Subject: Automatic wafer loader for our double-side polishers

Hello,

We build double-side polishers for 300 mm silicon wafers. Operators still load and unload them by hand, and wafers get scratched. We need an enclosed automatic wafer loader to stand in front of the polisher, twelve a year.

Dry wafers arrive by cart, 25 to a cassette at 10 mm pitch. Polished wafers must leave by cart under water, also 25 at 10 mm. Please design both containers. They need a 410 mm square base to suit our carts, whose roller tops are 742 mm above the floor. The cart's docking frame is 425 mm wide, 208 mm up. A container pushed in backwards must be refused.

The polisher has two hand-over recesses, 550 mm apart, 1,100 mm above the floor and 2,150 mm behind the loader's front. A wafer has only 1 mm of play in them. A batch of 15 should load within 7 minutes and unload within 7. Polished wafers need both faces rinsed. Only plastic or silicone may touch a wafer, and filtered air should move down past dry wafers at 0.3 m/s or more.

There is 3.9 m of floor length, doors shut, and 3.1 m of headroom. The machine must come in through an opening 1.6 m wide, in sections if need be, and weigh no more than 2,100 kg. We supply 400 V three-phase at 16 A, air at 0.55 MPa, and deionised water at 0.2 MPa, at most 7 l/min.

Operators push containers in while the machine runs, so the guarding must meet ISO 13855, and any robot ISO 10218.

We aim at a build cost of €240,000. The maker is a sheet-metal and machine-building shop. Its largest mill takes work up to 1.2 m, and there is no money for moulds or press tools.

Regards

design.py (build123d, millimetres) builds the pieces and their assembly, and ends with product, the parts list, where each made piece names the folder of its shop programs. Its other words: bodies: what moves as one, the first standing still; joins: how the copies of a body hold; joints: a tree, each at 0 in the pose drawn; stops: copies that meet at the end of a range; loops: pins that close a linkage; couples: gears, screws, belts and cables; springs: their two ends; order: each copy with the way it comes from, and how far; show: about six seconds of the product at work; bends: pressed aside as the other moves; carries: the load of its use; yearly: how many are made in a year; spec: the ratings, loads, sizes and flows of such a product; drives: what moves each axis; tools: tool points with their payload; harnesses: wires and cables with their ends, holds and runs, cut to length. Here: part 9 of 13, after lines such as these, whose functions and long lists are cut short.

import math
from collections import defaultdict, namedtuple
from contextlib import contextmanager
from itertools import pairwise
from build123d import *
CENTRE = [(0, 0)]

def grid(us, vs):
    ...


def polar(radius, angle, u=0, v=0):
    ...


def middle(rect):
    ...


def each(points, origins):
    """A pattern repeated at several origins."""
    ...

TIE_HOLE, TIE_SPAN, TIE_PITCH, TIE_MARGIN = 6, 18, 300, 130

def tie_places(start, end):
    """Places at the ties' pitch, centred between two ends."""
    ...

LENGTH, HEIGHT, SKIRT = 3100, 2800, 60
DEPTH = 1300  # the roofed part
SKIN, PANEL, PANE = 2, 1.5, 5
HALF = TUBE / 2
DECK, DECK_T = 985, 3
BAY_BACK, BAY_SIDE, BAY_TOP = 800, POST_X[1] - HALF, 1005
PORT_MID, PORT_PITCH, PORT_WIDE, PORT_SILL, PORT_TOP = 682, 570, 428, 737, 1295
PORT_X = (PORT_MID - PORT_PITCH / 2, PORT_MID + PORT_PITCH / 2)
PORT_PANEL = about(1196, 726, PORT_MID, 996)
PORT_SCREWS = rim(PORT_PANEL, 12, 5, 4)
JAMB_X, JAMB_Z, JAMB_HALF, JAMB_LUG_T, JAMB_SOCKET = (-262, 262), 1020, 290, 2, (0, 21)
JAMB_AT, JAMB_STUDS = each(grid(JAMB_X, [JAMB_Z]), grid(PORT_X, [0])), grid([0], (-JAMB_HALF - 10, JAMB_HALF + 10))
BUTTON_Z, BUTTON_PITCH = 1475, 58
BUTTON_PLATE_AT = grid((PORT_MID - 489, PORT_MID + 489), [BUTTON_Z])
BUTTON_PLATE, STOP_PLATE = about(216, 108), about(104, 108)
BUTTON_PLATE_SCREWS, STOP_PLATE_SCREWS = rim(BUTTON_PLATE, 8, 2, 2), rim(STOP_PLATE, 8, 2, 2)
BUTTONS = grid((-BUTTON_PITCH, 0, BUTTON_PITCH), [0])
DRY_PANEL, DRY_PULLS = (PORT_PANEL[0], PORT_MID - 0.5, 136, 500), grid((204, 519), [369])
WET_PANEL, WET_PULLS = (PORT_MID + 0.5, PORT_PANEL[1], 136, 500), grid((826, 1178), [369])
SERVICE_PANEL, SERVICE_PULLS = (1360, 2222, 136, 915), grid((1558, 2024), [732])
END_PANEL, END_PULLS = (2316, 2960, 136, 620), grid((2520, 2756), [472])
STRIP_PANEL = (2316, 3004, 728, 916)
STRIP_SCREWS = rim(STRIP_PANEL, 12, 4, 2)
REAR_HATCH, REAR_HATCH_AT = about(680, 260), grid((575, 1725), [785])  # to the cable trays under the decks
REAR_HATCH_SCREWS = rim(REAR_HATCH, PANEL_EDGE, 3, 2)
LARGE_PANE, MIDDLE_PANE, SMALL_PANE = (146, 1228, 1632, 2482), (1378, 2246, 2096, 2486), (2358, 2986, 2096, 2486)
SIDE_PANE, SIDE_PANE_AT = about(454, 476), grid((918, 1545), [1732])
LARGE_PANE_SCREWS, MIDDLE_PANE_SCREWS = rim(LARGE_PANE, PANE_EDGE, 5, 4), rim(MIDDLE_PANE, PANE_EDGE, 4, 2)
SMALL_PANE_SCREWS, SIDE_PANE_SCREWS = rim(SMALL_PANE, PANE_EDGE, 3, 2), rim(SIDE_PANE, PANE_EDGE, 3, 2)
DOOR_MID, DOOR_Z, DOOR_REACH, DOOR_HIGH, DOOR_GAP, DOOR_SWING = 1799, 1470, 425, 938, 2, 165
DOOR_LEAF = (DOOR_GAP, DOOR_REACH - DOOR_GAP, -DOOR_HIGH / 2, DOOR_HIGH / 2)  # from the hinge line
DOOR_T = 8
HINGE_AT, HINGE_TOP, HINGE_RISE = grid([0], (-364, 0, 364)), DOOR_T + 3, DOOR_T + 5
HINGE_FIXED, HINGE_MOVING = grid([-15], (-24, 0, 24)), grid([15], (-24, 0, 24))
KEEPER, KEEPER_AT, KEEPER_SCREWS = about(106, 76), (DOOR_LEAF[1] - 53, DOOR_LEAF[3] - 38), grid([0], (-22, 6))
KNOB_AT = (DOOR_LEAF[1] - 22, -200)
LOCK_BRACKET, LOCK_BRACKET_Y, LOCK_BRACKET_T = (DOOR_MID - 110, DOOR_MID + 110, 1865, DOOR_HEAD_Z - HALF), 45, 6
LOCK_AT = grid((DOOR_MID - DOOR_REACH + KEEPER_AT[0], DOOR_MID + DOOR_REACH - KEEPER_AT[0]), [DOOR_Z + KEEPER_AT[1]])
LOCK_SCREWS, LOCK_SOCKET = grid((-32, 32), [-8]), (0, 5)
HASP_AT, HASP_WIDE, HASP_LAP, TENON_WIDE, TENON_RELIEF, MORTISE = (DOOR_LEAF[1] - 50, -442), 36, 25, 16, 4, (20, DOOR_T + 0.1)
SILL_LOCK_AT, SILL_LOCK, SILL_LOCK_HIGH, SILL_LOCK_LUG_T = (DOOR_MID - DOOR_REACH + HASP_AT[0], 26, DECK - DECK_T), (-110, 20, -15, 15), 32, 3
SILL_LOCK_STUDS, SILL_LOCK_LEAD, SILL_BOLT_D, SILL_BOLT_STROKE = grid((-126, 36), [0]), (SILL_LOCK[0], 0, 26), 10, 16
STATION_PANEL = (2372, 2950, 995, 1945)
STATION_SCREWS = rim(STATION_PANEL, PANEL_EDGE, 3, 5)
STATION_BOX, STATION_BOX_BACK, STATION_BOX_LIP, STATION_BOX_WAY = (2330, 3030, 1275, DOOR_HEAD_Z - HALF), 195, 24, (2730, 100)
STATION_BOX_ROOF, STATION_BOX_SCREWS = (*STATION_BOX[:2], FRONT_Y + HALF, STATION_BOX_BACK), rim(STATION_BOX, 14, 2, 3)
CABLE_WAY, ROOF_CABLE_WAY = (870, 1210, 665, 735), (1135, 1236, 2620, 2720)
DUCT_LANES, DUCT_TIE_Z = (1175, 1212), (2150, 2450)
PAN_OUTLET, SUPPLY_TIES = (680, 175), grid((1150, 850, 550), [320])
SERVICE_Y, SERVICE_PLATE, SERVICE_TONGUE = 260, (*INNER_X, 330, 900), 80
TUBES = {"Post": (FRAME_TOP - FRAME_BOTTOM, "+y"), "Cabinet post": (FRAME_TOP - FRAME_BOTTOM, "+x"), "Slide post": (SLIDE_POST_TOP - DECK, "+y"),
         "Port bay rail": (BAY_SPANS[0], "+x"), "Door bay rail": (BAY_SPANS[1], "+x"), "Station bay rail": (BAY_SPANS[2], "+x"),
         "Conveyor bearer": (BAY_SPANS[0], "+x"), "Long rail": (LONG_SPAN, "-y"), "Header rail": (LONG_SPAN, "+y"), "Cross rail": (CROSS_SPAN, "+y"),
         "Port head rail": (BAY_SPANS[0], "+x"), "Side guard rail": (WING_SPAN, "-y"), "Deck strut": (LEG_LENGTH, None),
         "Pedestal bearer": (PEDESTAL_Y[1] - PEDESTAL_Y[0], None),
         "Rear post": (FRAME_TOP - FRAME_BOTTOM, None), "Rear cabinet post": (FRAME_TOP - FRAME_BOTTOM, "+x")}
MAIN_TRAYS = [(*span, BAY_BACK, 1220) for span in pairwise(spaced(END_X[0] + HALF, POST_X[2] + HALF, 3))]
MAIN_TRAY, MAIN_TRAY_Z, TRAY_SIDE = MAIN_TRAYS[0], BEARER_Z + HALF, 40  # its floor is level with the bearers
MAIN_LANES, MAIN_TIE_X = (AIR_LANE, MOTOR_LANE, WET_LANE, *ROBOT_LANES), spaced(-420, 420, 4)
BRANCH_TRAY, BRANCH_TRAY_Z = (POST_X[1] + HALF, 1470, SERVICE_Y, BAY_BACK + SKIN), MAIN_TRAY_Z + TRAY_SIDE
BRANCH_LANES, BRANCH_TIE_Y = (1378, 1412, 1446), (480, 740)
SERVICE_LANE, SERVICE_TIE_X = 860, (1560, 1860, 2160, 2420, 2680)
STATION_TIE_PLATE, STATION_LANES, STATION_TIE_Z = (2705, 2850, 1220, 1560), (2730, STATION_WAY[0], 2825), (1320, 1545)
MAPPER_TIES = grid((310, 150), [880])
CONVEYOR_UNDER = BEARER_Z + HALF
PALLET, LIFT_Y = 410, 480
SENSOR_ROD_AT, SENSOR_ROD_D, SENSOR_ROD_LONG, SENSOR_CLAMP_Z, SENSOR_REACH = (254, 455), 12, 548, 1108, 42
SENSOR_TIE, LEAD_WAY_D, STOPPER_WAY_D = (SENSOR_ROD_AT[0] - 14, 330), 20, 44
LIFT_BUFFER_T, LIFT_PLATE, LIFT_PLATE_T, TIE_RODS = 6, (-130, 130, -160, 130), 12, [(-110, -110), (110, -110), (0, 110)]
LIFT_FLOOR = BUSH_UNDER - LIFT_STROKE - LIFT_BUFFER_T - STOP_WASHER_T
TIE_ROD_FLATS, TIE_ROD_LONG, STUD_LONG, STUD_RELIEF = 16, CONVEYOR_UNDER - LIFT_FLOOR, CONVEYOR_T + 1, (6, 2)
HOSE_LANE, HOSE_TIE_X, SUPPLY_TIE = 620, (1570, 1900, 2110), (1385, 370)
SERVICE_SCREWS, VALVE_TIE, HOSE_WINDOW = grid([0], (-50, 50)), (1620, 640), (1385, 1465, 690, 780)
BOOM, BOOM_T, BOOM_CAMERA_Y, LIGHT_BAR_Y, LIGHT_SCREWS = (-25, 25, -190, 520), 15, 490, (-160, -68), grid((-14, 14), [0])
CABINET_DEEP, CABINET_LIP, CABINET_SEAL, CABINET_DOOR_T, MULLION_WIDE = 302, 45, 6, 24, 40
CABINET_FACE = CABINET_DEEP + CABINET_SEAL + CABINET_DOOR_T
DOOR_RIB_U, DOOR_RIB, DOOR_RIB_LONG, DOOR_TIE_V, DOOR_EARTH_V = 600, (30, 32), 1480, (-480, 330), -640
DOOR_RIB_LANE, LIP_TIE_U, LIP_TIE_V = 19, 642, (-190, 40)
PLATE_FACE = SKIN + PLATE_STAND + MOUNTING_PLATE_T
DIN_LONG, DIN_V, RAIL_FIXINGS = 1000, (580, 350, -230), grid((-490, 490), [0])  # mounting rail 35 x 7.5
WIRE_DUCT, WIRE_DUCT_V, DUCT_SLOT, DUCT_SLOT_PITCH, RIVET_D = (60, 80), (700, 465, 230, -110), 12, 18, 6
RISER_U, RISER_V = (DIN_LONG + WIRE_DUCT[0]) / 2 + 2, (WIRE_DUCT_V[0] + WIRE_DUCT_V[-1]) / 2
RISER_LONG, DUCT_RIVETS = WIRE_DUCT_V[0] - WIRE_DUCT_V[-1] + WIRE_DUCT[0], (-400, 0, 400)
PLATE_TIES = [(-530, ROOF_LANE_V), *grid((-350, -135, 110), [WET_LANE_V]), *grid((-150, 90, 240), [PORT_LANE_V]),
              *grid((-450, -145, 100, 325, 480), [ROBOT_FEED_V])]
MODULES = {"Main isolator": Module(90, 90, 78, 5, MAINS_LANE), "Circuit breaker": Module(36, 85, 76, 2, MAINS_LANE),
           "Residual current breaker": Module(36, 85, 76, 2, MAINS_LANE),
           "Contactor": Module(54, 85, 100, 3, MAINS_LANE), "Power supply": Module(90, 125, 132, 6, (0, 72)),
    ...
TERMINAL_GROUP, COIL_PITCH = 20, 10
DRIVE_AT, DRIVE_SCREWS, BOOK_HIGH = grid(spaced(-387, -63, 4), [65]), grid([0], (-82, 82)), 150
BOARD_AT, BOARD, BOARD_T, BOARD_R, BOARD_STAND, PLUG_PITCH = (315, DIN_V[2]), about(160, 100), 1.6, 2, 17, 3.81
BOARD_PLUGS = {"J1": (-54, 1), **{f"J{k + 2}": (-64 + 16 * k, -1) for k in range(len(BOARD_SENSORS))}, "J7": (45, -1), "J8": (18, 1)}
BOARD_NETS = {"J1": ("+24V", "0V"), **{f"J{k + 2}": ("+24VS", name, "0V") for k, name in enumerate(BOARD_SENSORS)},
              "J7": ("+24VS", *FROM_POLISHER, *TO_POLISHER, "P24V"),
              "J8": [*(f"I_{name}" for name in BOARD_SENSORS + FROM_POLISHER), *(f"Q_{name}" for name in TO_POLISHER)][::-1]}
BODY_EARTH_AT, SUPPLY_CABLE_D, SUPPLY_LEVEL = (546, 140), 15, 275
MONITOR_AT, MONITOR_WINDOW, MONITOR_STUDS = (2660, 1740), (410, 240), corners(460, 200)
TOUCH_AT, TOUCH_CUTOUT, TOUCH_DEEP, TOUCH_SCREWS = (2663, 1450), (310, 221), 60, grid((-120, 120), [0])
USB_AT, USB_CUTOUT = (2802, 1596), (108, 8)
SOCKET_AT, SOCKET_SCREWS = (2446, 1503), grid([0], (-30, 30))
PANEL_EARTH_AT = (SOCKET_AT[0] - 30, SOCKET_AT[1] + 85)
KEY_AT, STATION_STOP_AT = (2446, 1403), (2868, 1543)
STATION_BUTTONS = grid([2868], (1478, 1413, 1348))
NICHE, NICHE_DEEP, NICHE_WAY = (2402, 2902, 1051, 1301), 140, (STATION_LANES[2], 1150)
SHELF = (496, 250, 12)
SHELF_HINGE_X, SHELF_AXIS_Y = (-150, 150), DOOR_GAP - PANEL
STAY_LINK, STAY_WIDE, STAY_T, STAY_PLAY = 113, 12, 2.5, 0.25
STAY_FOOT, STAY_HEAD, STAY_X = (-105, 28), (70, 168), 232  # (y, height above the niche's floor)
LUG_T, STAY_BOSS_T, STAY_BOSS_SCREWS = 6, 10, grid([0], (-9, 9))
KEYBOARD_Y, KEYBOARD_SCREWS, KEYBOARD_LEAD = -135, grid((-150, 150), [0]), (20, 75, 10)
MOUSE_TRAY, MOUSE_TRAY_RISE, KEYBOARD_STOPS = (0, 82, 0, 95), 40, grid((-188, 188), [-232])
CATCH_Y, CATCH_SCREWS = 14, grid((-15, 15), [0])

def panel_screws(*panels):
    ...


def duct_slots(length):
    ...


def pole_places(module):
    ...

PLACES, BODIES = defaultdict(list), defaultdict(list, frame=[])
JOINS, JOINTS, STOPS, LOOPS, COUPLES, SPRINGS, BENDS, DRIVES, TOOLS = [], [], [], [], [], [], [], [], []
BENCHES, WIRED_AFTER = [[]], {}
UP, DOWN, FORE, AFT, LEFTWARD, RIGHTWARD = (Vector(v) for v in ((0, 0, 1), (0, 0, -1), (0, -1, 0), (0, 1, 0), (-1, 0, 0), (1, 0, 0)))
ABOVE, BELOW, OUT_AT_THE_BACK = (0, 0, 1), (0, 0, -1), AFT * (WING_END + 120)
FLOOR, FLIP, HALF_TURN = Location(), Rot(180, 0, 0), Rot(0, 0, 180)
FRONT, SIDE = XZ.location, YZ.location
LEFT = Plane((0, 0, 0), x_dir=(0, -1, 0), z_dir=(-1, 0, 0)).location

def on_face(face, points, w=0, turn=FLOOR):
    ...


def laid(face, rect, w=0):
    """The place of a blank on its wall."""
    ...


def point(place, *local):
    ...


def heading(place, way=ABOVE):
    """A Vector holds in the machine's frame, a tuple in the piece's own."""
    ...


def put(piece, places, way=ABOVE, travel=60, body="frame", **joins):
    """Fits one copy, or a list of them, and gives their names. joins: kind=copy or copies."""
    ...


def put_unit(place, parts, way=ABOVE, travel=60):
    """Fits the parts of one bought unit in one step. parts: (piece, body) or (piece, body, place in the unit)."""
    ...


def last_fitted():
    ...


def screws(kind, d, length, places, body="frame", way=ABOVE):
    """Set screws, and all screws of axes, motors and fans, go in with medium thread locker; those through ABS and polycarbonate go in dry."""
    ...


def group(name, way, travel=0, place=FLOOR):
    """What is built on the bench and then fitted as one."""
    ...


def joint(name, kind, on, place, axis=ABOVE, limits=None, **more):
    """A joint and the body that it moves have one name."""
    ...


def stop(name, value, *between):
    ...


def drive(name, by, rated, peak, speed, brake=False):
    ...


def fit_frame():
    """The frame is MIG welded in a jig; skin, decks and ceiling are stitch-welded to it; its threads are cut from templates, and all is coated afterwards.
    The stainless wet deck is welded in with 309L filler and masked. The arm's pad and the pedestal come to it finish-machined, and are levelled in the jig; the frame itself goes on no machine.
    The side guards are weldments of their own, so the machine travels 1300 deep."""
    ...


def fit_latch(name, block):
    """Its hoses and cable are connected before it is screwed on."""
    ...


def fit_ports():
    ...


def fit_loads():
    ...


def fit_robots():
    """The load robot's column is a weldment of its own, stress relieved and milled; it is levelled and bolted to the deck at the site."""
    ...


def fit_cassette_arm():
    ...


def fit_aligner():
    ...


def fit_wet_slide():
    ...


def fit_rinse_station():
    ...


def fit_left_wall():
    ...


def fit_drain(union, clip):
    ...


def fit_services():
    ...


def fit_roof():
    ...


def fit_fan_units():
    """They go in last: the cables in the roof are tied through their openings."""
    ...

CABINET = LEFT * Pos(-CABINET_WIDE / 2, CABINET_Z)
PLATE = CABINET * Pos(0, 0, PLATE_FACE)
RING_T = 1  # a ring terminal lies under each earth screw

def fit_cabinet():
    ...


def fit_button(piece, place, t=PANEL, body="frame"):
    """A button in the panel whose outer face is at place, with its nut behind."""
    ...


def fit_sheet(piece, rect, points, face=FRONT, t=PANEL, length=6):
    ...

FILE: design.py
def fit_panels():
    with group("port panel", FORE, 60):
        panel, studs = put("Port panel", laid(FRONT, PORT_PANEL)), each(JAMB_STUDS, JAMB_AT)
        put("Panel stud", on_face(FRONT, studs, PANEL, FLIP), BELOW, press=panel)
        put("Jamb curtain", [Pos(x, 0, z) for x, z in JAMB_AT], AFT)
        put("Nut M4", on_face(FRONT, studs, -JAMB_LUG_T, FLIP))
    screws("Button", 4, 6, on_face(FRONT, PORT_SCREWS, PANEL))
    for x, z in REAR_HATCH_AT:
        fit_sheet("Rear hatch", REAR_HATCH, REAR_HATCH_SCREWS, Pos(x, DEPTH, z) * HALF_TURN * FRONT)
    fit_sheet("Strip panel", STRIP_PANEL, STRIP_SCREWS)
    for piece, rect, pulls in (("Dry dock panel", DRY_PANEL, DRY_PULLS), ("Wet dock panel", WET_PANEL, WET_PULLS),
                               ("Service panel", SERVICE_PANEL, SERVICE_PULLS), ("End panel", END_PANEL, END_PULLS)):
        panel = put(piece, laid(FRONT, rect), travel=200)
        screws("Panel", 4, 6, on_face(FRONT, panel_screws(rect), PANEL))
        put("Recessed pull", on_face(FRONT, pulls, PANEL), snap=panel)
    for k, face in enumerate(on_face(FRONT, BUTTON_PLATE_AT), 1):
        with group(f"port buttons {k}", FORE, 60):
            put("Button plate", laid(face, BUTTON_PLATE))
            for colour, place in zip(("Amber", "Green", "Red"), on_face(face, BUTTONS, PANEL)):
                fit_button(f"{colour} port button", place)
        screws("Button", 4, 6, on_face(face, BUTTON_PLATE_SCREWS, PANEL))
    face = FRONT * Pos(PORT_MID, BUTTON_Z)
    with group("port stop button", FORE, 60):
        put("Stop plate", laid(face, STOP_PLATE))
        fit_button("Emergency stop", face * Pos(0, 0, PANEL))
    screws("Button", 4, 6, on_face(face, STOP_PLATE_SCREWS, PANEL))
    for piece, rect, points in (("Large window", LARGE_PANE, LARGE_PANE_SCREWS), ("Middle window", MIDDLE_PANE, MIDDLE_PANE_SCREWS),
                                ("Small window", SMALL_PANE, SMALL_PANE_SCREWS)):
        fit_sheet(piece, rect, points, t=PANE, length=8)
    for face in on_face(SIDE, SIDE_PANE_AT, LENGTH):
        fit_sheet("Side window", SIDE_PANE, SIDE_PANE_SCREWS, face, PANE, 8)


def fit_doors():
    sill, bolt = Pos(*SILL_LOCK_AT), "sill bolt"
    drive(bolt, put_unit(sill, [("Sill lock", "frame"), ("Sill lock bolt", bolt)], [UP * 60, FORE * 100]), 5, 10, 200)
    put("Flange nut M6", on_face(sill, SILL_LOCK_STUDS, SILL_LOCK_LUG_T), [UP * 60, FORE * 100])
    joint(bolt, "slide", "frame", sill * Pos(0, 0, SILL_LOCK_HIGH), UP, (-SILL_BOLT_STROKE, 0))
    first = {"left door": {bolt: -SILL_BOLT_STROKE}, "right door": {bolt: -SILL_BOLT_STROKE, "left door": 90, "shelf": 90}}
    for door, side, lock_at in zip(("right door", "left door"), (1, -1), LOCK_AT[::-1]):
        line = FRONT * Pos(DOOR_MID + side * DOOR_REACH, DOOR_Z)
        hinges = line if side < 0 else line * HALF_TURN
        keeper, knob = FRONT * Pos(*lock_at), line * Pos(-side * KNOB_AT[0], KNOB_AT[1])
        lock = put("Guard lock", keeper * Pos(0, 0, -LOCK_BRACKET_Y), DOWN, 100)
        screws("Cap", 4, 12, on_face(keeper, LOCK_SCREWS, 6 - LOCK_BRACKET_Y))
        with group(door, FORE, 60):
            leaf = put("Door leaf", laid(line if side < 0 else line * Pos(0, 0, DOOR_T) * Rot(0, 180, 0), DOOR_LEAF), body=door)
            put("Door hasp", line * Pos(-side * HASP_AT[0], HASP_AT[1] - DOOR_T / 2) * Rot(-90, 0, 0), AFT, body=door, glue=leaf)
            for place in on_face(hinges, HINGE_AT):
                put_unit(place, [("Hinge fixed leaf", "frame"), ("Hinge moving leaf", door)])
                put("Hinge backing strip", place * FLIP, body=door)
                screws("Button", 4, 16, on_face(place, HINGE_MOVING, HINGE_TOP), door)
            put("Keeper plate", laid(keeper, KEEPER, DOOR_T), body=door)
            magnet = put("Lock magnet plate", keeper, BELOW, body=door)
            screws("Button", 4, 16, on_face(keeper, KEEPER_SCREWS, DOOR_T + PANEL), door)
            put("Door knob", knob * Pos(0, 0, DOOR_T), body=door)
            screws("Button", 4, 16, [knob * FLIP], door)
        BENCHES[-1][-1]["aside"] = {"Sill lock bolt-1": [0, 0, -SILL_BOLT_STROKE]}  # without current the bolt is down
        screws("Button", 4, 16, on_face(hinges, each(HINGE_FIXED, HINGE_AT), HINGE_TOP))
        joint(door, "hinge", "frame", line * Pos(0, 0, HINGE_RISE), UP * side, (0, DOOR_SWING), holds_by="hand", after=first[door])
        stop(door, 0, magnet, lock)  # shut, the guard lock's magnet holds it

def fit_shelf(sill):
    """sill: the middle of the niche's floor, in the plane of the skin."""
    top, half = sill * Pos(0, 0, DOOR_T), (NICHE[1] - NICHE[0]) / 2
    roof = sill * Pos(0, CATCH_Y, NICHE[3] - NICHE[2])
    catch = put("Shelf magnet catch", roof * FLIP, FORE)
    screws("Button", 4, 8, on_face(roof, CATCH_SCREWS, SKIN), way=[UP * 14, AFT * 200])
    with group("shelf", FORE, 60):
        shelf = put("Keyboard shelf", top * Pos(0, -PANEL - SHELF[1] / 2) * FLIP, body="shelf")
        put("Keyboard stop", on_face(top, KEYBOARD_STOPS), body="shelf", weld=shelf)
        put("Stay lug", [top * SIDE * Pos(STAY_FOOT[0], 0, x) for x in (-STAY_X - LUG_T, STAY_X)], UP, body="shelf", weld=shelf)
    for place in on_face(sill, grid(SHELF_HINGE_X, [SHELF_AXIS_Y]), turn=Rot(0, 0, -90)):
        put_unit(place, [("Hinge fixed leaf", "frame"), ("Hinge moving leaf", "shelf")])
        screws("Button", 4, 16, on_face(place, HINGE_FIXED, HINGE_TOP), way=[UP * 30, FORE * 60])
        screws("Button", 4, 6, on_face(place, HINGE_MOVING, HINGE_TOP), "shelf")
    joint("shelf", "hinge", "frame", sill * Pos(0, SHELF_AXIS_Y, HINGE_RISE), LEFTWARD, (0, 90), holds_by="hand")
    stop("shelf", 0, shelf, "Operator panel-1")
    stop("shelf", 90, shelf, catch)
    rise = math.degrees(math.atan2(STAY_HEAD[1] - STAY_FOOT[1], STAY_HEAD[0] - STAY_FOOT[0]))
    sag = math.degrees(math.acos(math.dist(STAY_FOOT, STAY_HEAD) / (2 * STAY_LINK)))
    knee = polar(STAY_LINK, rise - sag, *STAY_FOOT)
    for hand, side in (("left", -1), ("right", 1)):
        lower, upper, inward = f"{hand} lower stay", f"{hand} upper stay", RIGHTWARD * -side
        step = STAY_T + STAY_PLAY

        def pivot(at, x):
            return sill * SIDE * Pos(*at, side * x) * (FLIP if side > 0 else FLOOR)

        def link(at, x, turn):
            return sill * SIDE * Pos(*at, side * (x - STAY_PLAY - STAY_T / 2) - STAY_T / 2) * Rot(0, 0, turn)

        wall = pivot(STAY_HEAD, half) * Rot(0, 0, 90 * side)
        put("Stay boss", wall)
        screws("Button", 4, 8, on_face(wall, STAY_BOSS_SCREWS, -SKIN, FLIP))
        put("Lower stay", link(STAY_FOOT, STAY_X, rise - sag), inward, body=lower)
        put("Stay pivot", pivot(STAY_FOOT, STAY_X), body="shelf")
        put("Upper stay", link(STAY_HEAD, STAY_X - step, 180 + rise + sag), inward, body=upper)
        put("Stay pivot", [pivot(STAY_HEAD, STAY_X - step), pivot(knee, STAY_X - step)], body=["frame", lower])
        joint(lower, "hinge", "shelf", pivot(STAY_FOOT, STAY_X), RIGHTWARD)
        joint(upper, "hinge", "frame", pivot(STAY_HEAD, STAY_X - step), RIGHTWARD)
        LOOPS.append({"between": [upper, lower], "at": point(pivot(knee, STAY_X - step)), "axis": [1, 0, 0]})
    put("Keyboard", top * Pos(0, KEYBOARD_Y), body="shelf")
    screws("Button", 4, 8, on_face(top * Pos(0, KEYBOARD_Y), KEYBOARD_SCREWS, -SKIN, FLIP), "shelf")


def fit_station():
    face = FRONT * Pos(0, 0, PANEL)
    with group("operator station", FORE, 160):
        panel = put("Operator panel", laid(FRONT, STATION_PANEL))
        niche = put("Keyboard niche", FRONT * Pos(*middle(NICHE), -NICHE_DEEP), BELOW, weld=panel)
        put("Mouse tray", Pos(NICHE[1] - MOUSE_TRAY[1], NICHE_DEEP - 2 * SKIN - MOUSE_TRAY[3], NICHE[2] + MOUSE_TRAY_RISE), FORE, 160, weld=niche)
        put("Station tie plate", laid(FRONT, STATION_TIE_PLATE, -NICHE_DEEP - SKIN), BELOW, weld=niche)
        put("Keyboard grommet", FRONT * Pos(*NICHE_WAY, -NICHE_DEEP), BELOW, 20, snap=niche)
        fit_shelf(Pos(middle(NICHE)[0], 0, NICHE[2]))
        studs = each(MONITOR_STUDS, [MONITOR_AT])
        put("Panel stud", on_face(face, studs, 0, FLIP), BELOW, press=panel)
        put("Monitor", FRONT * Pos(*MONITOR_AT), BELOW)
        put("Nut M4", on_face(FRONT, studs, -2, FLIP))
        put("Panel stud", face * Pos(*PANEL_EARTH_AT) * FLIP, BELOW, press=panel)
        put("Nut M4", FRONT * Pos(*PANEL_EARTH_AT, -RING_T) * FLIP)
        put("Service socket", face * Pos(*SOCKET_AT))
        screws("Button", 4, 8, on_face(FRONT, each(SOCKET_SCREWS, [SOCKET_AT]), 0, FLIP))
        put("Touch panel", face * Pos(*TOUCH_AT), travel=80)
        put("Touch panel stirrup", face * Pos(*TOUCH_AT, -TOUCH_DEEP - SKIN), [AFT * 70, UP * 600])
        screws("Button", 4, 8, on_face(face * Pos(*TOUCH_AT), TOUCH_SCREWS, -TOUCH_DEEP - SKIN, FLIP))
        put("USB strip", face * Pos(*USB_AT), snap=panel)
        for piece, at in zip(("Key switch", "Emergency stop", "Start button", "Halt button", "Reset button"), (KEY_AT, STATION_STOP_AT, *STATION_BUTTONS)):
            fit_button(piece, face * Pos(*at))
    screws("Button", 4, 6, on_face(face, STATION_SCREWS))


def close_station_box():
    """Once the station is wired, its cover comes in by the doorway."""
    WIRED_AFTER.update(dict.fromkeys(("Wet bay and station", "Panel earth", "Keyboard"), last_fitted()))
    way = [AFT * 20, LEFTWARD * (middle(STATION_BOX)[0] - DOOR_MID), FORE * 100, DOWN * 120, FORE * 300]
    put("Station box cover", laid(FRONT, STATION_BOX, -STATION_BOX_BACK - PANEL), way)
    screws("Button", 4, 6, on_face(FRONT, STATION_BOX_SCREWS, -STATION_BOX_BACK - PANEL, FLIP))


fit_frame()
fit_ports()
fit_loads()
fit_rinse_station()
fit_wet_slide()
fit_aligner()
fit_cassette_arm()
fit_robots()
fit_services()
fit_roof()
DRAIN_HOLDS = fit_left_wall()
fit_station()
fit_cabinet()
close_station_box()
fit_doors()
fit_panels()
WIRED_AFTER.update(dict.fromkeys(("Port bay", "Roof", "Cylinders"), last_fitted()))
fit_latch("dry", PLACES["Latch block"][0])
fit_latch("wet", PLACES["Latch block"][1])
fit_drain(*DRAIN_HOLDS)
fit_fan_units()


# ============================== WIRING ==============================
# Supply: 400 V three-phase, 16 A, from the fab through supply switch and isolator (5x4). It feeds, at 230 V:
#   through both contactors, each robot controller (8.7 A) and from it the robot's six motors, brakes and encoders, and the head's vacuum sensor (21x0.5, 16x0.14);
#   through both contactors, the servo drives (6.5 A): 1 the lifts and their screw brakes, 2 wet slide, aligner and edge sensor, 3 and 4 the cassette arm (8x0.5);
#   through the residual current breaker, the service socket (6 A, 3x1.5) and the roof and cabinet fans (2 A, 3x1.5 and 2x1.0);
#   the 24 V supply, whose fuse module feeds the controllers (1.5 A), the lifts' drive with its four brakes (1.9 A), the other drives (1.4 A),
#   the light controller (1.3 A, 3x0.34), the computer (2.5 A), the screens (2 A, 2x0.75) and the field (3.4 A).
# In the field, on cables of 0.34: stop buttons, guard locks, curtains and dump valve go to the safety controller;
# buttons, sensors, valves, ejectors, lamps and the sill lock go to the IO modules or the interface board.
# ---- Cables and wires: (kind, diameter, bend radius in diameters, core colours)
Cable = namedtuple("Cable", "kind d bend colours", defaults=(3, ["black"] * 18))
TWO_CORE = Cable("2x0.34 sensor cable", 4.2, 3, ("brown", "blue"))
THREE_CORE = Cable("3x0.34 sensor cable", 4.4, 3, ("brown", "black", "blue"))
FOUR_CORE = Cable("4x0.34 sensor cable", 4.7, 3, ("brown", "white", "blue", "black"))
EIGHT_CORE = Cable("8x0.34 sensor cable", 6.4, 3, ("white", "brown", "green", "yellow", "grey", "pink", "blue", "red"))
VALVE_CABLE = Cable("14x0.34 control cable", 8.2)
SCREEN_CABLE = Cable("2x0.75 control cable", 5.4, 3, ("brown", "blue"))
FAN_CABLE = Cable("2x1.0 mains cable", 5.8, 3, ("brown", "blue"))
MAINS_CABLE = Cable("3x1.5 mains cable", 6.8, 3, ("brown", "blue", "green-yellow"))
SUPPLY_CABLE = Cable("5x4 mains cable", SUPPLY_CABLE_D, 3, ("brown", "black", "grey", "blue", "green-yellow"))
NETWORK, VIDEO, USB, KEYBOARD_CORD = Cable("Cat6", 5.5, 4), Cable("HDMI cable", 6, 4), Cable("active USB cable", 4.5, 4), Cable("USB cable", 3.5, 4)
SERVO_CABLE = Cable("8x0.5 screened servo cable", 8.6, 5, ("black", "brown", "grey", "green-yellow", "white", "blue", "red", "violet"))
ROBOT_CABLE = Cable("21x0.5 screened robot cable", 13, 5, ["green-yellow"] + ["black"] * 20)
ENCODER_CABLE = Cable("16x0.14 screened twisted-pair cable", 8, 5)
PAIR = Cable("2x0.08 twisted pair robot cable", 1.7, 3, ("white", "blue"))
REED_CABLE = Cable("3x0.14 robot cable", 3, 3, ("brown", "black", "blue"))
HOSE = {d: Cable(f"PU hose {d}x{inner}", d) for d, inner in ((3, 2), (4, 2.5), (6, 4), (8, 6), (12, 9))}
WIRE_D = {0.14: 0.9, 0.34: 1.15, 0.53: 1.35, 0.5: 1.7, 1.5: 3, 4: 4.2}
FLEXING = {0.14: "AWG26", 0.34: "AWG22", 0.53: "AWG20"}  # fine-stranded PTFE wires in the arms
PLUG_LONG = {"Micro-Fit": 8, "JST": 3, "M40": 90, "M23": 64, "M17": 52, "M12 power": 46,
             "M12": 40, "M8": 30, "RJ45": 22, "USB": 24, "HDMI": 30, "D-sub": 34, "pluggable": 10, "ferrule": 5, "ring": 10, "screw": 2, "": 0}
STAND_OFF, TIE_REACH, TIE_PULL = 15, 42, 110  # a way from the face that it follows; a tie pulls it down from that far, and that far along
BREAKOUT, BREAKOUT_GAP, PLIABLE_D, TIED_FROM = 25, 30, 6, 150
HARNESSES = []


def place_of(copy):
    if not copy:
        return FLOOR
    piece, number = copy.rsplit("-", 1)
    return PLACES[piece][int(number) - 1]


def spot(place, *local):
    return (place * Pos(*local)).position


def spots(copy, *points):
    return [spot(place_of(copy), *local) for local in points]


def body_of(copy):
    return next(body for body, members in BODIES.items() if copy in members)


def inside(u, v, high):
    """A point in the cabinet, that high above the mounting plate."""
    return spot(PLATE, u, v, high)


def figures(vector):
    return [round(c, 2) + 0.0 for c in vector]


# ---- Where a tie can go
Seat = namedtuple("Seat", "copy at normal along")


def seats(copy, face, points, along="u", w=0):
    return [Seat(copy, spot(face, u, v, w), Vector(heading(face)), Vector(heading(face, (along == "u", along == "v", 0)))) for u, v in points]


def bar_seats(piece, face, places, w):
    """Along every copy of a tube or rod, on the side that faces "+x", "+y" or "-y"."""
    side = Rot(0, 0, {"+x": 0, "+y": 90, "-y": -90}[face]) * SIDE
    return [seat for k, place in enumerate(PLACES[piece], 1) for seat in seats(f"{piece}-{k}", place * side, grid([0], places), "v", w)]


TIE_SEATS = [
    *(seat for piece, (length, face) in TUBES.items() if face for seat in bar_seats(piece, face, tie_places(0, length), HALF)),
    *bar_seats("Sensor rod", "+y", (120, 340), SENSOR_ROD_D / 2),
    *(seat for k, x in enumerate(PORT_X, 1) for seat in seats(f"Conveyor base-{k}", Pos(x, 0, CONVEYOR_UNDER) * Pos(*SENSOR_TIE) * FLIP, CENTRE, "v")),
    *(seat for k, plan in enumerate(MAIN_TRAYS, 1) for seat in seats(f"Main cable tray-{k}", Pos(middle(plan)[0], 0, MAIN_TRAY_Z), grid(MAIN_TIE_X, MAIN_LANES))),
    *bar_seats("Lift tie rod", "+y", (130, 330), TIE_ROD_FLATS / 2),
    *seats("Branch cable tray-1", FLOOR, grid(BRANCH_LANES, BRANCH_TIE_Y), "v", BRANCH_TRAY_Z),
    *seats("Service plate-1", FRONT, grid(SERVICE_TIE_X, [SERVICE_LANE]) + grid(HOSE_TIE_X, [HOSE_LANE]), "u", DECK_T - SERVICE_Y),
    *seats("Service plate-1", FRONT, [VALVE_TIE, SUPPLY_TIE], "v", DECK_T - SERVICE_Y),
    *seats("Station tie plate-1", FRONT, grid(STATION_LANES[:1], STATION_TIE_Z), "v", -NICHE_DEEP),
    *seats("Station tie plate-1", FRONT * FLIP, grid(STATION_LANES[1:], [-z for z in STATION_TIE_Z]), "v", NICHE_DEEP + SKIN),
    *seats("Left skin-1", LEFT, grid([-y for y in DUCT_LANES], DUCT_TIE_Z), "v"),
    *seats("Left skin-1", LEFT, [(-y, z) for y, z in SUPPLY_TIES]),
    *seats("Bay back wall-1", FRONT, MAPPER_TIES, "u", SKIN - BAY_BACK),
    *seats("Camera boom-1", place_of("Camera boom-1"), grid([0], (130, 330)), "v", BOOM_T),
    *seats("Mounting plate-1", PLATE, PLATE_TIES),
    *(seat for wall, side in (("Cabinet rear side-1", -1), ("Cabinet side-1", 1)) for seat in seats(wall, CABINET, grid([side * LIP_TIE_U], LIP_TIE_V), "v", CABINET_DEEP)),
    *(seat for k, side in enumerate((1, -1), 1)
      for seat in seats(f"Door rib-{k}", CABINET * Pos(side * DOOR_RIB_U, 0, CABINET_FACE - SKIN - DOOR_RIB_LANE) * Rot(0, 90 * side, 0), grid([0], DOOR_TIE_V), "v")),
]


# ---- Harnesses
class End:
    """A plug or a row of terminals, in its piece's own coordinates. Its pins take the nets in the order in which they are wired, unless nets lists them.
    via: the points that lead from it to the harness. One without a copy hangs in the open."""

    def __init__(self, copy, by, at, out, row=None, label="", nets=None, poles=None, via=(), **more):
        place = place_of(copy)
        self.name, self.copy, self.via = f"{copy} {label}".strip(), copy, [Vector(p) for p in via]
        self.nets, self.poles = [] if nets is None else nets, poles and [figures(spot(place, *p)) for p in poles]
        self.out = Vector(heading(place, out))
        self.start = spot(place, *at) + self.out * next(long for word, long in PLUG_LONG.items() if by.startswith(word))
        entry = {"on": copy, "by": by, "at": figures(spot(place, *at)), "out": figures(self.out), "row": row and heading(place, row), **more}
        self.entry = {key: value for key, value in entry.items() if value}

    def pin(self, net, own=False):
        if own or net not in self.nets:
            self.nets.append(net)
        k = len(self.nets) if own else self.nets.index(net) + 1
        if self.poles:
            self.entry.setdefault("pins", {})[str(k)] = self.poles[k - 1]
        return str(k)

    def clamp(self, net):
        """The pin for a single wire. A spring terminal takes only one, so a second of that net goes to a further, bridged pole."""
        if not self.copy.startswith("Terminal strip"):
            return self.pin(net)
        taken = self.entry.setdefault("pins", {})
        k = next((k for k, other in enumerate(self.nets, 1) if other == net and str(k) not in taken), None)
        if k is None:
            return self.pin(net, own=True)
        taken[str(k)] = self.poles[k - 1]
        return str(k)

    def gather(self):
        """The wires of a row of terminals meet in front of those in use, and enter the duct by its nearest slot."""
        at = sum(map(Vector, self.entry["pins"].values()), Vector()) / len(self.entry["pins"])
        self.start += at - Vector(self.entry["at"])
        self.entry["at"] = figures(at)
        u, v, high = spot(PLATE.inverse(), *at)
        self.via = [inside(min(duct_slots(DIN_LONG), key=lambda gap: abs(gap - u)), duct - self.out.Z * (WIRE_DUCT[0] / 2 + 6), high)
                    for duct in WIRE_DUCT_V if 0 < (duct - v) * self.out.Z < 2 * WIRE_DUCT[0]]


class Node:
    """A point of a harness, with the wires and cables that pass it."""

    def __init__(self, at, parent=None, trunk=False, duct=None, seat=None):
        self.at, self.parent, self.trunk, self.duct, self.seat = Vector(at), parent, trunk, duct, seat
        self.way = (self.at - parent.at).normalized() if parent else Vector()
        self.end, self.grip, self.lines, self.more, self.words = None, None, {}, {}, {}

    def lineage(self):
        return [self, *self.parent.lineage()] if self.parent else [self]


def springy(line):
    """It keeps no shape outside a duct."""
    return line.d > PLIABLE_D or "hose" in line.kind or "robot" in line.kind


def bundle(lines):
    ds = sorted((line.d for line in lines), reverse=True)
    return ds[0] if len(ds) == 1 else max(1.2 * math.hypot(*ds), ds[0] + ds[1])


def cut_length(points, radius):
    """The way through the points, less what its rounded corners save."""
    legs = [b - a for a, b in pairwise(points)]
    total = sum(leg.length for leg in legs)
    for a, b in pairwise(legs):
        if (half := math.radians(a.get_angle(b)) / 2) > 0.01:
            total -= 2 * min(radius * math.tan(half), a.length, b.length) * (1 - half / math.tan(half))
    return round(total + 0.1, 1)


class Loom:
    """A harness that grows from its root like a tree. Ways are tied wherever they pass a seat; each end breaks out of the nearest way.
    Leaving the with block cuts the runs to length; one between two bodies hangs free, with that much slack."""

    def __init__(self, name, root, slack=0, breakout=BREAKOUT):
        self.nodes, self.taps, self.laid, self.slack, self.breakout = [Node(root)], {}, [], slack, breakout
        self.entry = {"name": name, "ends": {}, "holds": {}, "runs": [], "wires": [], "cables": [], **({"after": WIRED_AFTER[name]} if name in WIRED_AFTER else {})}

    def __enter__(self):
        return self

    def grow(self, node, points, trunk=False, duct=None):
        for goal in map(Vector, points):
            start, way, found = node.at, (goal - node.at).normalized(), []
            for seat in (seat for seat in TIE_SEATS if abs(seat.along.dot(way)) > 0.99):
                far = (seat.at - start).dot(way)
                off = start + way * far - seat.at
                if 10 < far < (goal - start).length - 10 and 0 < off.dot(seat.normal) < TIE_REACH and off.cross(seat.normal).length < TIE_SPAN / 2:
                    found.append((far, seat))
            for far, seat in [*sorted(found, key=lambda tie: tie[0]), ((goal - start).length, None)]:
                self.nodes.append(node := Node(start + way * far, node, trunk, duct, seat))
        return node

    def nearest(self, at):
        """The nearest point on a way, and the node that follows it."""
        feet = [(node.at - node.way * min(max((node.at - at).dot(node.way), 0), (node.at - node.parent.at).length), node) for node in self.nodes if node.trunk]
        return min(feet, key=lambda foot: (round((foot[0] - at).length, 3), foot[0] == foot[1].parent.at))

    def fork(self, foot, node, duct=None):
        """A branch's first stretch, up to foot: from a hold that is there already, or from a new breakout."""
        way, back = node.way, foot - node.way * self.breakout
        while (node.parent.at - back).dot(way) > (-10 if node.parent.seat else 5) and node.parent.way.dot(way) > 0.99:
            node = node.parent
        back = node.at - way * max((node.at - back).dot(way), BREAKOUT_GAP)
        if (back - node.parent.at).dot(way) >= BREAKOUT_GAP:
            node.parent = Node(back, node.parent, True, node.duct)
            self.nodes.append(node.parent)
        start = node.parent
        if start.trunk and start.way.dot(way) < 0.8:  # no branch starts in a bend
            start = self.fork(start.at, start, duct)
        if foot == start.at:
            return start
        self.nodes.append(Node(foot, start, duct=duct))
        return self.nodes[-1]

    def way(self, *points, duct=None):
        """A way from the root."""
        return self.grow(self.nodes[0], points, True, duct)

    def onward(self, *points, duct=None):
        """The last way goes on."""
        return self.grow(self.nodes[-1], points, True, duct)

    def branch(self, start, *points, duct=None):
        """A way that starts on another."""
        foot, node = self.nearest(Vector(start))
        return self.grow(self.fork(foot, node, duct), points, True, duct)

    def tie(self, node, copy, *points, **more):
        """A stretch that takes no branches, tied to that copy at its end. more: what else holds for its run."""
        node = self.grow(node, points)
        node.seat, node.more = Seat(copy, node.at, Vector(), node.way), more
        return node

    def plug(self, node, end, **more):
        """Leads from the node straight to an end."""
        last = self.taps[end] = self.grow(node, [*reversed(end.via), end.start])
        last.end, last.more, self.entry["ends"][end.name] = end, more, end.entry
        return end

    def tap(self, end):
        if end not in self.taps:
            if end.poles:
                end.gather()
            foot, node = self.nearest(end.via[-1] if end.via else end.start + end.out * self.breakout)
            points = [foot, *(p for p in reversed(end.via) if (p - foot).length > 10)]
            reach = max((points[-1] - end.start).dot(end.out), self.breakout)
            square = (end.start + end.out * reach - points[-1]).length > 1.6 * self.breakout
            end.via = [end.start + end.out * (reach if square else 0.3 * reach), *points[:0:-1]]
            self.plug(self.fork(foot, node), end)
        return self.taps[end]

    def wires(self, nets, mm2, amps, *ends, colour=None):
        """Single wires from each end to the next, in the colours of IEC 60204-1."""
        size = f"{FLEXING[mm2]} PTFE flex 600 V" if mm2 in FLEXING else f"{mm2} mm2"
        for a, b in pairwise(ends):
            for net in nets.split():
                hue = colour or ("green-yellow" if net == "PE" else {"L": "black", "N": "blue", "0": "white"}.get(net[0], "violet" if net[0] == "S" else "blue"))
                self.entry["wires"].append([net, f"{a.name}.{a.clamp(net)}", f"{b.name}.{b.clamp(net)}", f"{size} {hue}", amps])
                self.laid.append((a, b, Cable("wire", WIRE_D[mm2], 2)))

    def cable(self, cable, a, b, nets="", amps=0.1):
        """Each core has a terminal of its own; a net written - leaves that pin of b free."""
        b.nets += [] if b.nets else nets.split()
        cores = [[net, a.pin(net, own=bool(a.poles)), b.pin(net), colour, amps * (net != "PE")] for net, colour in zip(nets.split(), cable.colours) if net != "-"]
        self.entry["cables"].append({"kind": cable.kind, "d": cable.d, "from": a.name, "to": b.name, **({"cores": cores} if cores else {})})
        self.laid.append((a, b, cable))

    def pull_down(self, nodes):
        """Each tie draws the bundle on to its seat, and with it the bends and breakouts close by."""
        ties, pulls = [node for node in nodes if node.seat], {}
        for node in (node for node in nodes if node.trunk or node.seat):
            for seat in (tie.seat for tie in ties if (tie.at - node.at).length < TIE_PULL and (tie.at - node.at).cross(tie.seat.along).length < 1):
                off = seat.at + seat.normal * (bundle(node.lines.values()) / 2 + 0.3) - node.at
                pulls[node] = off - seat.along * off.dot(seat.along)
        for node in nodes:
            node.at += pulls.get(node.parent if not node.trunk and node.parent and node.parent.trunk else node, Vector())

    def __exit__(self, *_):
        links, names = defaultdict(list), {}
        for k, (a, b, line) in enumerate([(self.tap(a), self.tap(b), line) for a, b, line in self.laid]):
            up, down = a.lineage(), b.lineage()
            for node in {*up} ^ {*down} | {next(node for node in up if node in down)}:
                node.lines[k] = line
        for node in self.nodes[1:]:
            if node.lines.keys() & node.parent.lines.keys():
                links[node].append(node.parent)
                links[node.parent].append(node)
        self.pull_down(links)
        self.nodes[0].way = self.nodes[1].way
        for node in links:
            if node.end:
                names[node] = node.end.name
            elif node.seat or node.grip or len(links[node]) > 2:
                holder = {"tie": node.seat.copy, **node.words} if node.seat else {"by": node.grip} if node.grip else {}
                names[node] = f"{'hold' if holder else 'breakout'} {len(self.entry['holds']) + 1}"
                self.entry["holds"][names[node]] = {**holder, "at": figures(node.at), "along": figures(node.seat.along if node.seat else node.way)}
        for first in names:
            for second in links[first]:
                chain = [first, second]
                while chain[-1] not in names:
                    chain.append(next(node for node in links[chain[-1]] if node is not chain[-2]))
                if self.nodes.index(first) < self.nodes.index(chain[-1]):
                    self.entry["runs"].append(self.run(chain, names))
        HARNESSES.append(self.entry)

    def run(self, chain, names):
        first, last, points = chain[0], chain[-1], [node.at for node in chain]
        lines = [first.lines[key] for key in first.lines.keys() & chain[1].lines.keys()]
        holders = [node.seat.copy if node.seat else node.end.copy if node.end else node.grip for node in (first, last)]
        moving = all(holders) and body_of(holders[0]) != body_of(holders[1])
        if moving and self.slack:
            return {"via": [names[first], math.ceil((last.at - first.at).length) + self.slack, names[last]], **({"cover": "spiral"} if len(lines) > 1 else {})}
        length = cut_length(points, 1.15 * max(line.bend * line.d for line in lines) + bundle(lines) / 2)
        bends = [figures(b) for a, b, c in zip(points, points[1:], points[2:]) if (b - a).get_angle(c - b) > 1]
        shares = defaultdict(float)
        for a, b in pairwise(chain):
            shares[(a if a.parent is b else b).duct] += (b.at - a.at).length / length
        duct = {"in": duct for duct, share in shares.items() if duct and share > 0.7}
        tied = {"cover": "ties"} if len(lines) > 3 and length > TIED_FROM and not (moving or any(shares)) else {}
        more = {"dressed": not moving and (bool(duct) or not any(map(springy, lines))), **duct, **tied, **last.more}
        return {"via": [names[first], more.pop("length", length), *bends, names[last]], **more}


# ---- Terminals in the cabinet
def terminals(copy, side, first=0, count=None, nets=None, **more):
    """Poles along the top (side 1) or bottom (-1) of a rail module."""
    module = MODULES[copy.rsplit("-", 1)[0]]
    poles = [(u, side * module.high / 2, module.lane[1]) for u in pole_places(module)[first:][:count]]
    label = ("top" if side > 0 else "bottom") + (f" from {first + 1}" if count else "")
    return End(copy, "ferrule", poles[0], (0, side, 0), label=label, nets=nets, poles=poles, **more)


def both_sides(copy, first=0, count=None):
    """Top and bottom, with one net on each pair of poles."""
    nets = []
    return terminals(copy, 1, first, count, nets), terminals(copy, -1, first, count, nets)


def board_plug(ref):
    x, edge = BOARD_PLUGS[ref]
    end = End("Interface board-1", "pluggable", (x, edge * BOARD[3], BOARD_T + 3.6), (0, edge, 0), label=ref, nets=list(BOARD_NETS[ref]))
    end.entry = {"board": end.copy, "ref": ref, "keyed": "coding pins"}
    return end


def on_book(copy, by, u, high, label):
    return End(copy, by, (u, BOOK_HIGH / 2, high), (0, 1, 0), (1, 0, 0), label)


def earth_ring(k, out, via=()):
    ring_end = End(f"Earth screw-{k}", "ring M5", (0, 0, -RING_T), out, ABOVE, via=via)
    ring_end.start += Vector(ring_end.entry["row"]) * (WIRE_D[4] / 2 + 0.3)
    return ring_end


def lay_ducts(loom, side, lane, rows):
    """The riser on one side of the plate, from its foot, and the ducts that it feeds."""
    across, high = lane
    riser = f"Riser duct-{1 + (side > 0)}"
    loom.way(inside(side * RISER_U + across, WIRE_DUCT_V[0] + across, high), duct=riser)
    for k in rows:
        start, mouth, end = (inside(u, WIRE_DUCT_V[k] + across, high) for u in (side * RISER_U + across, side * DIN_LONG / 2, -side * DIN_LONG / 2))
        loom.branch(start, mouth, duct=riser)
        loom.onward(end, duct=f"Wire duct-{k + 1}")


def door_way(side, u, v, high, up):
    """Out of the ducts at (u, v), round the cabinet's lip and along the hinge to the door's rib; up is 1 or -1."""
    lip, rib, gap = LIP_TIE_V[up > 0], DOOR_TIE_V[up > 0], side * (DOOR_RIB_U + 12)
    level = CABINET_FACE - SKIN - DOOR_RIB_LANE - PLATE_FACE
    return [inside(u, v, high), inside(gap, v, high), inside(gap, v, level), inside(side * LIP_TIE_U, lip - 40 * up, level),
            inside(side * LIP_TIE_U, lip + 20 * up, level), inside(gap, rib - 20 * up, level), inside(gap, rib + 70 * up, level)]


GROUPS = ("fans", "tower", "valves", "socket", "ejectors", "station", "port 1", "port 2", "port 3", "port 4")
FIELD = {name: both_sides(f"Terminal strip-{k // 5 + 1}", k % 5 * TERMINAL_GROUP, TERMINAL_GROUP) for k, name in enumerate(GROUPS)}
FIELD["cylinders"] = both_sides("Terminal strip-1", TERMINAL_GROUP + 10, 10)
FIELD["port 5"] = both_sides("Terminal strip-1", 3 * TERMINAL_GROUP + 5, 15)
SILL_TERMINALS = both_sides("Terminal strip-2", 0, TERMINAL_GROUP)[1]  # the sill lock shares the station's group
SILL_TERMINALS.nets = FIELD["station"][1].nets
RISER_FOOT, PAST_THE_RIB = RISER_V - RISER_LONG / 2, CABINET_FACE - DOOR_RIB[1] - 22 - PLATE_FACE
WALL_Z = CABLE_WAY[2] + 25  # where the field cables pass the left wall


def push_button(copy, label=""):
    deep = {"port": 38, "stop": 48}.get(next((word for word in ("port", "stop") if word in copy), ""), 45)
    return End(copy, "solder" if "port" in copy else "screw", (0, 0, -deep), BELOW, (1, 0, 0), label, pitch=3)


def sensor_plug(copy, at, out, via=(), **more):
    return End(copy, "M8 3", at, out, via=via, fitted_in_place=True, keyed="label", **more)


def up_a_tie_rod(x, k):
    u, v = TIE_RODS[k]
    return [Vector(x + u, LIFT_Y + v + TIE_ROD_FLATS / 2 + 3, LIFT_FLOOR + z) for z in (60, 390)]


def lit_button(name):
    return f"+24V_FIELD Q_{name}_LAMP 0V I_{name}"


def stop_button(name):
    return " ".join(f"S_{name}_STOP_{k}" for k in (11, 12, 21, 22))
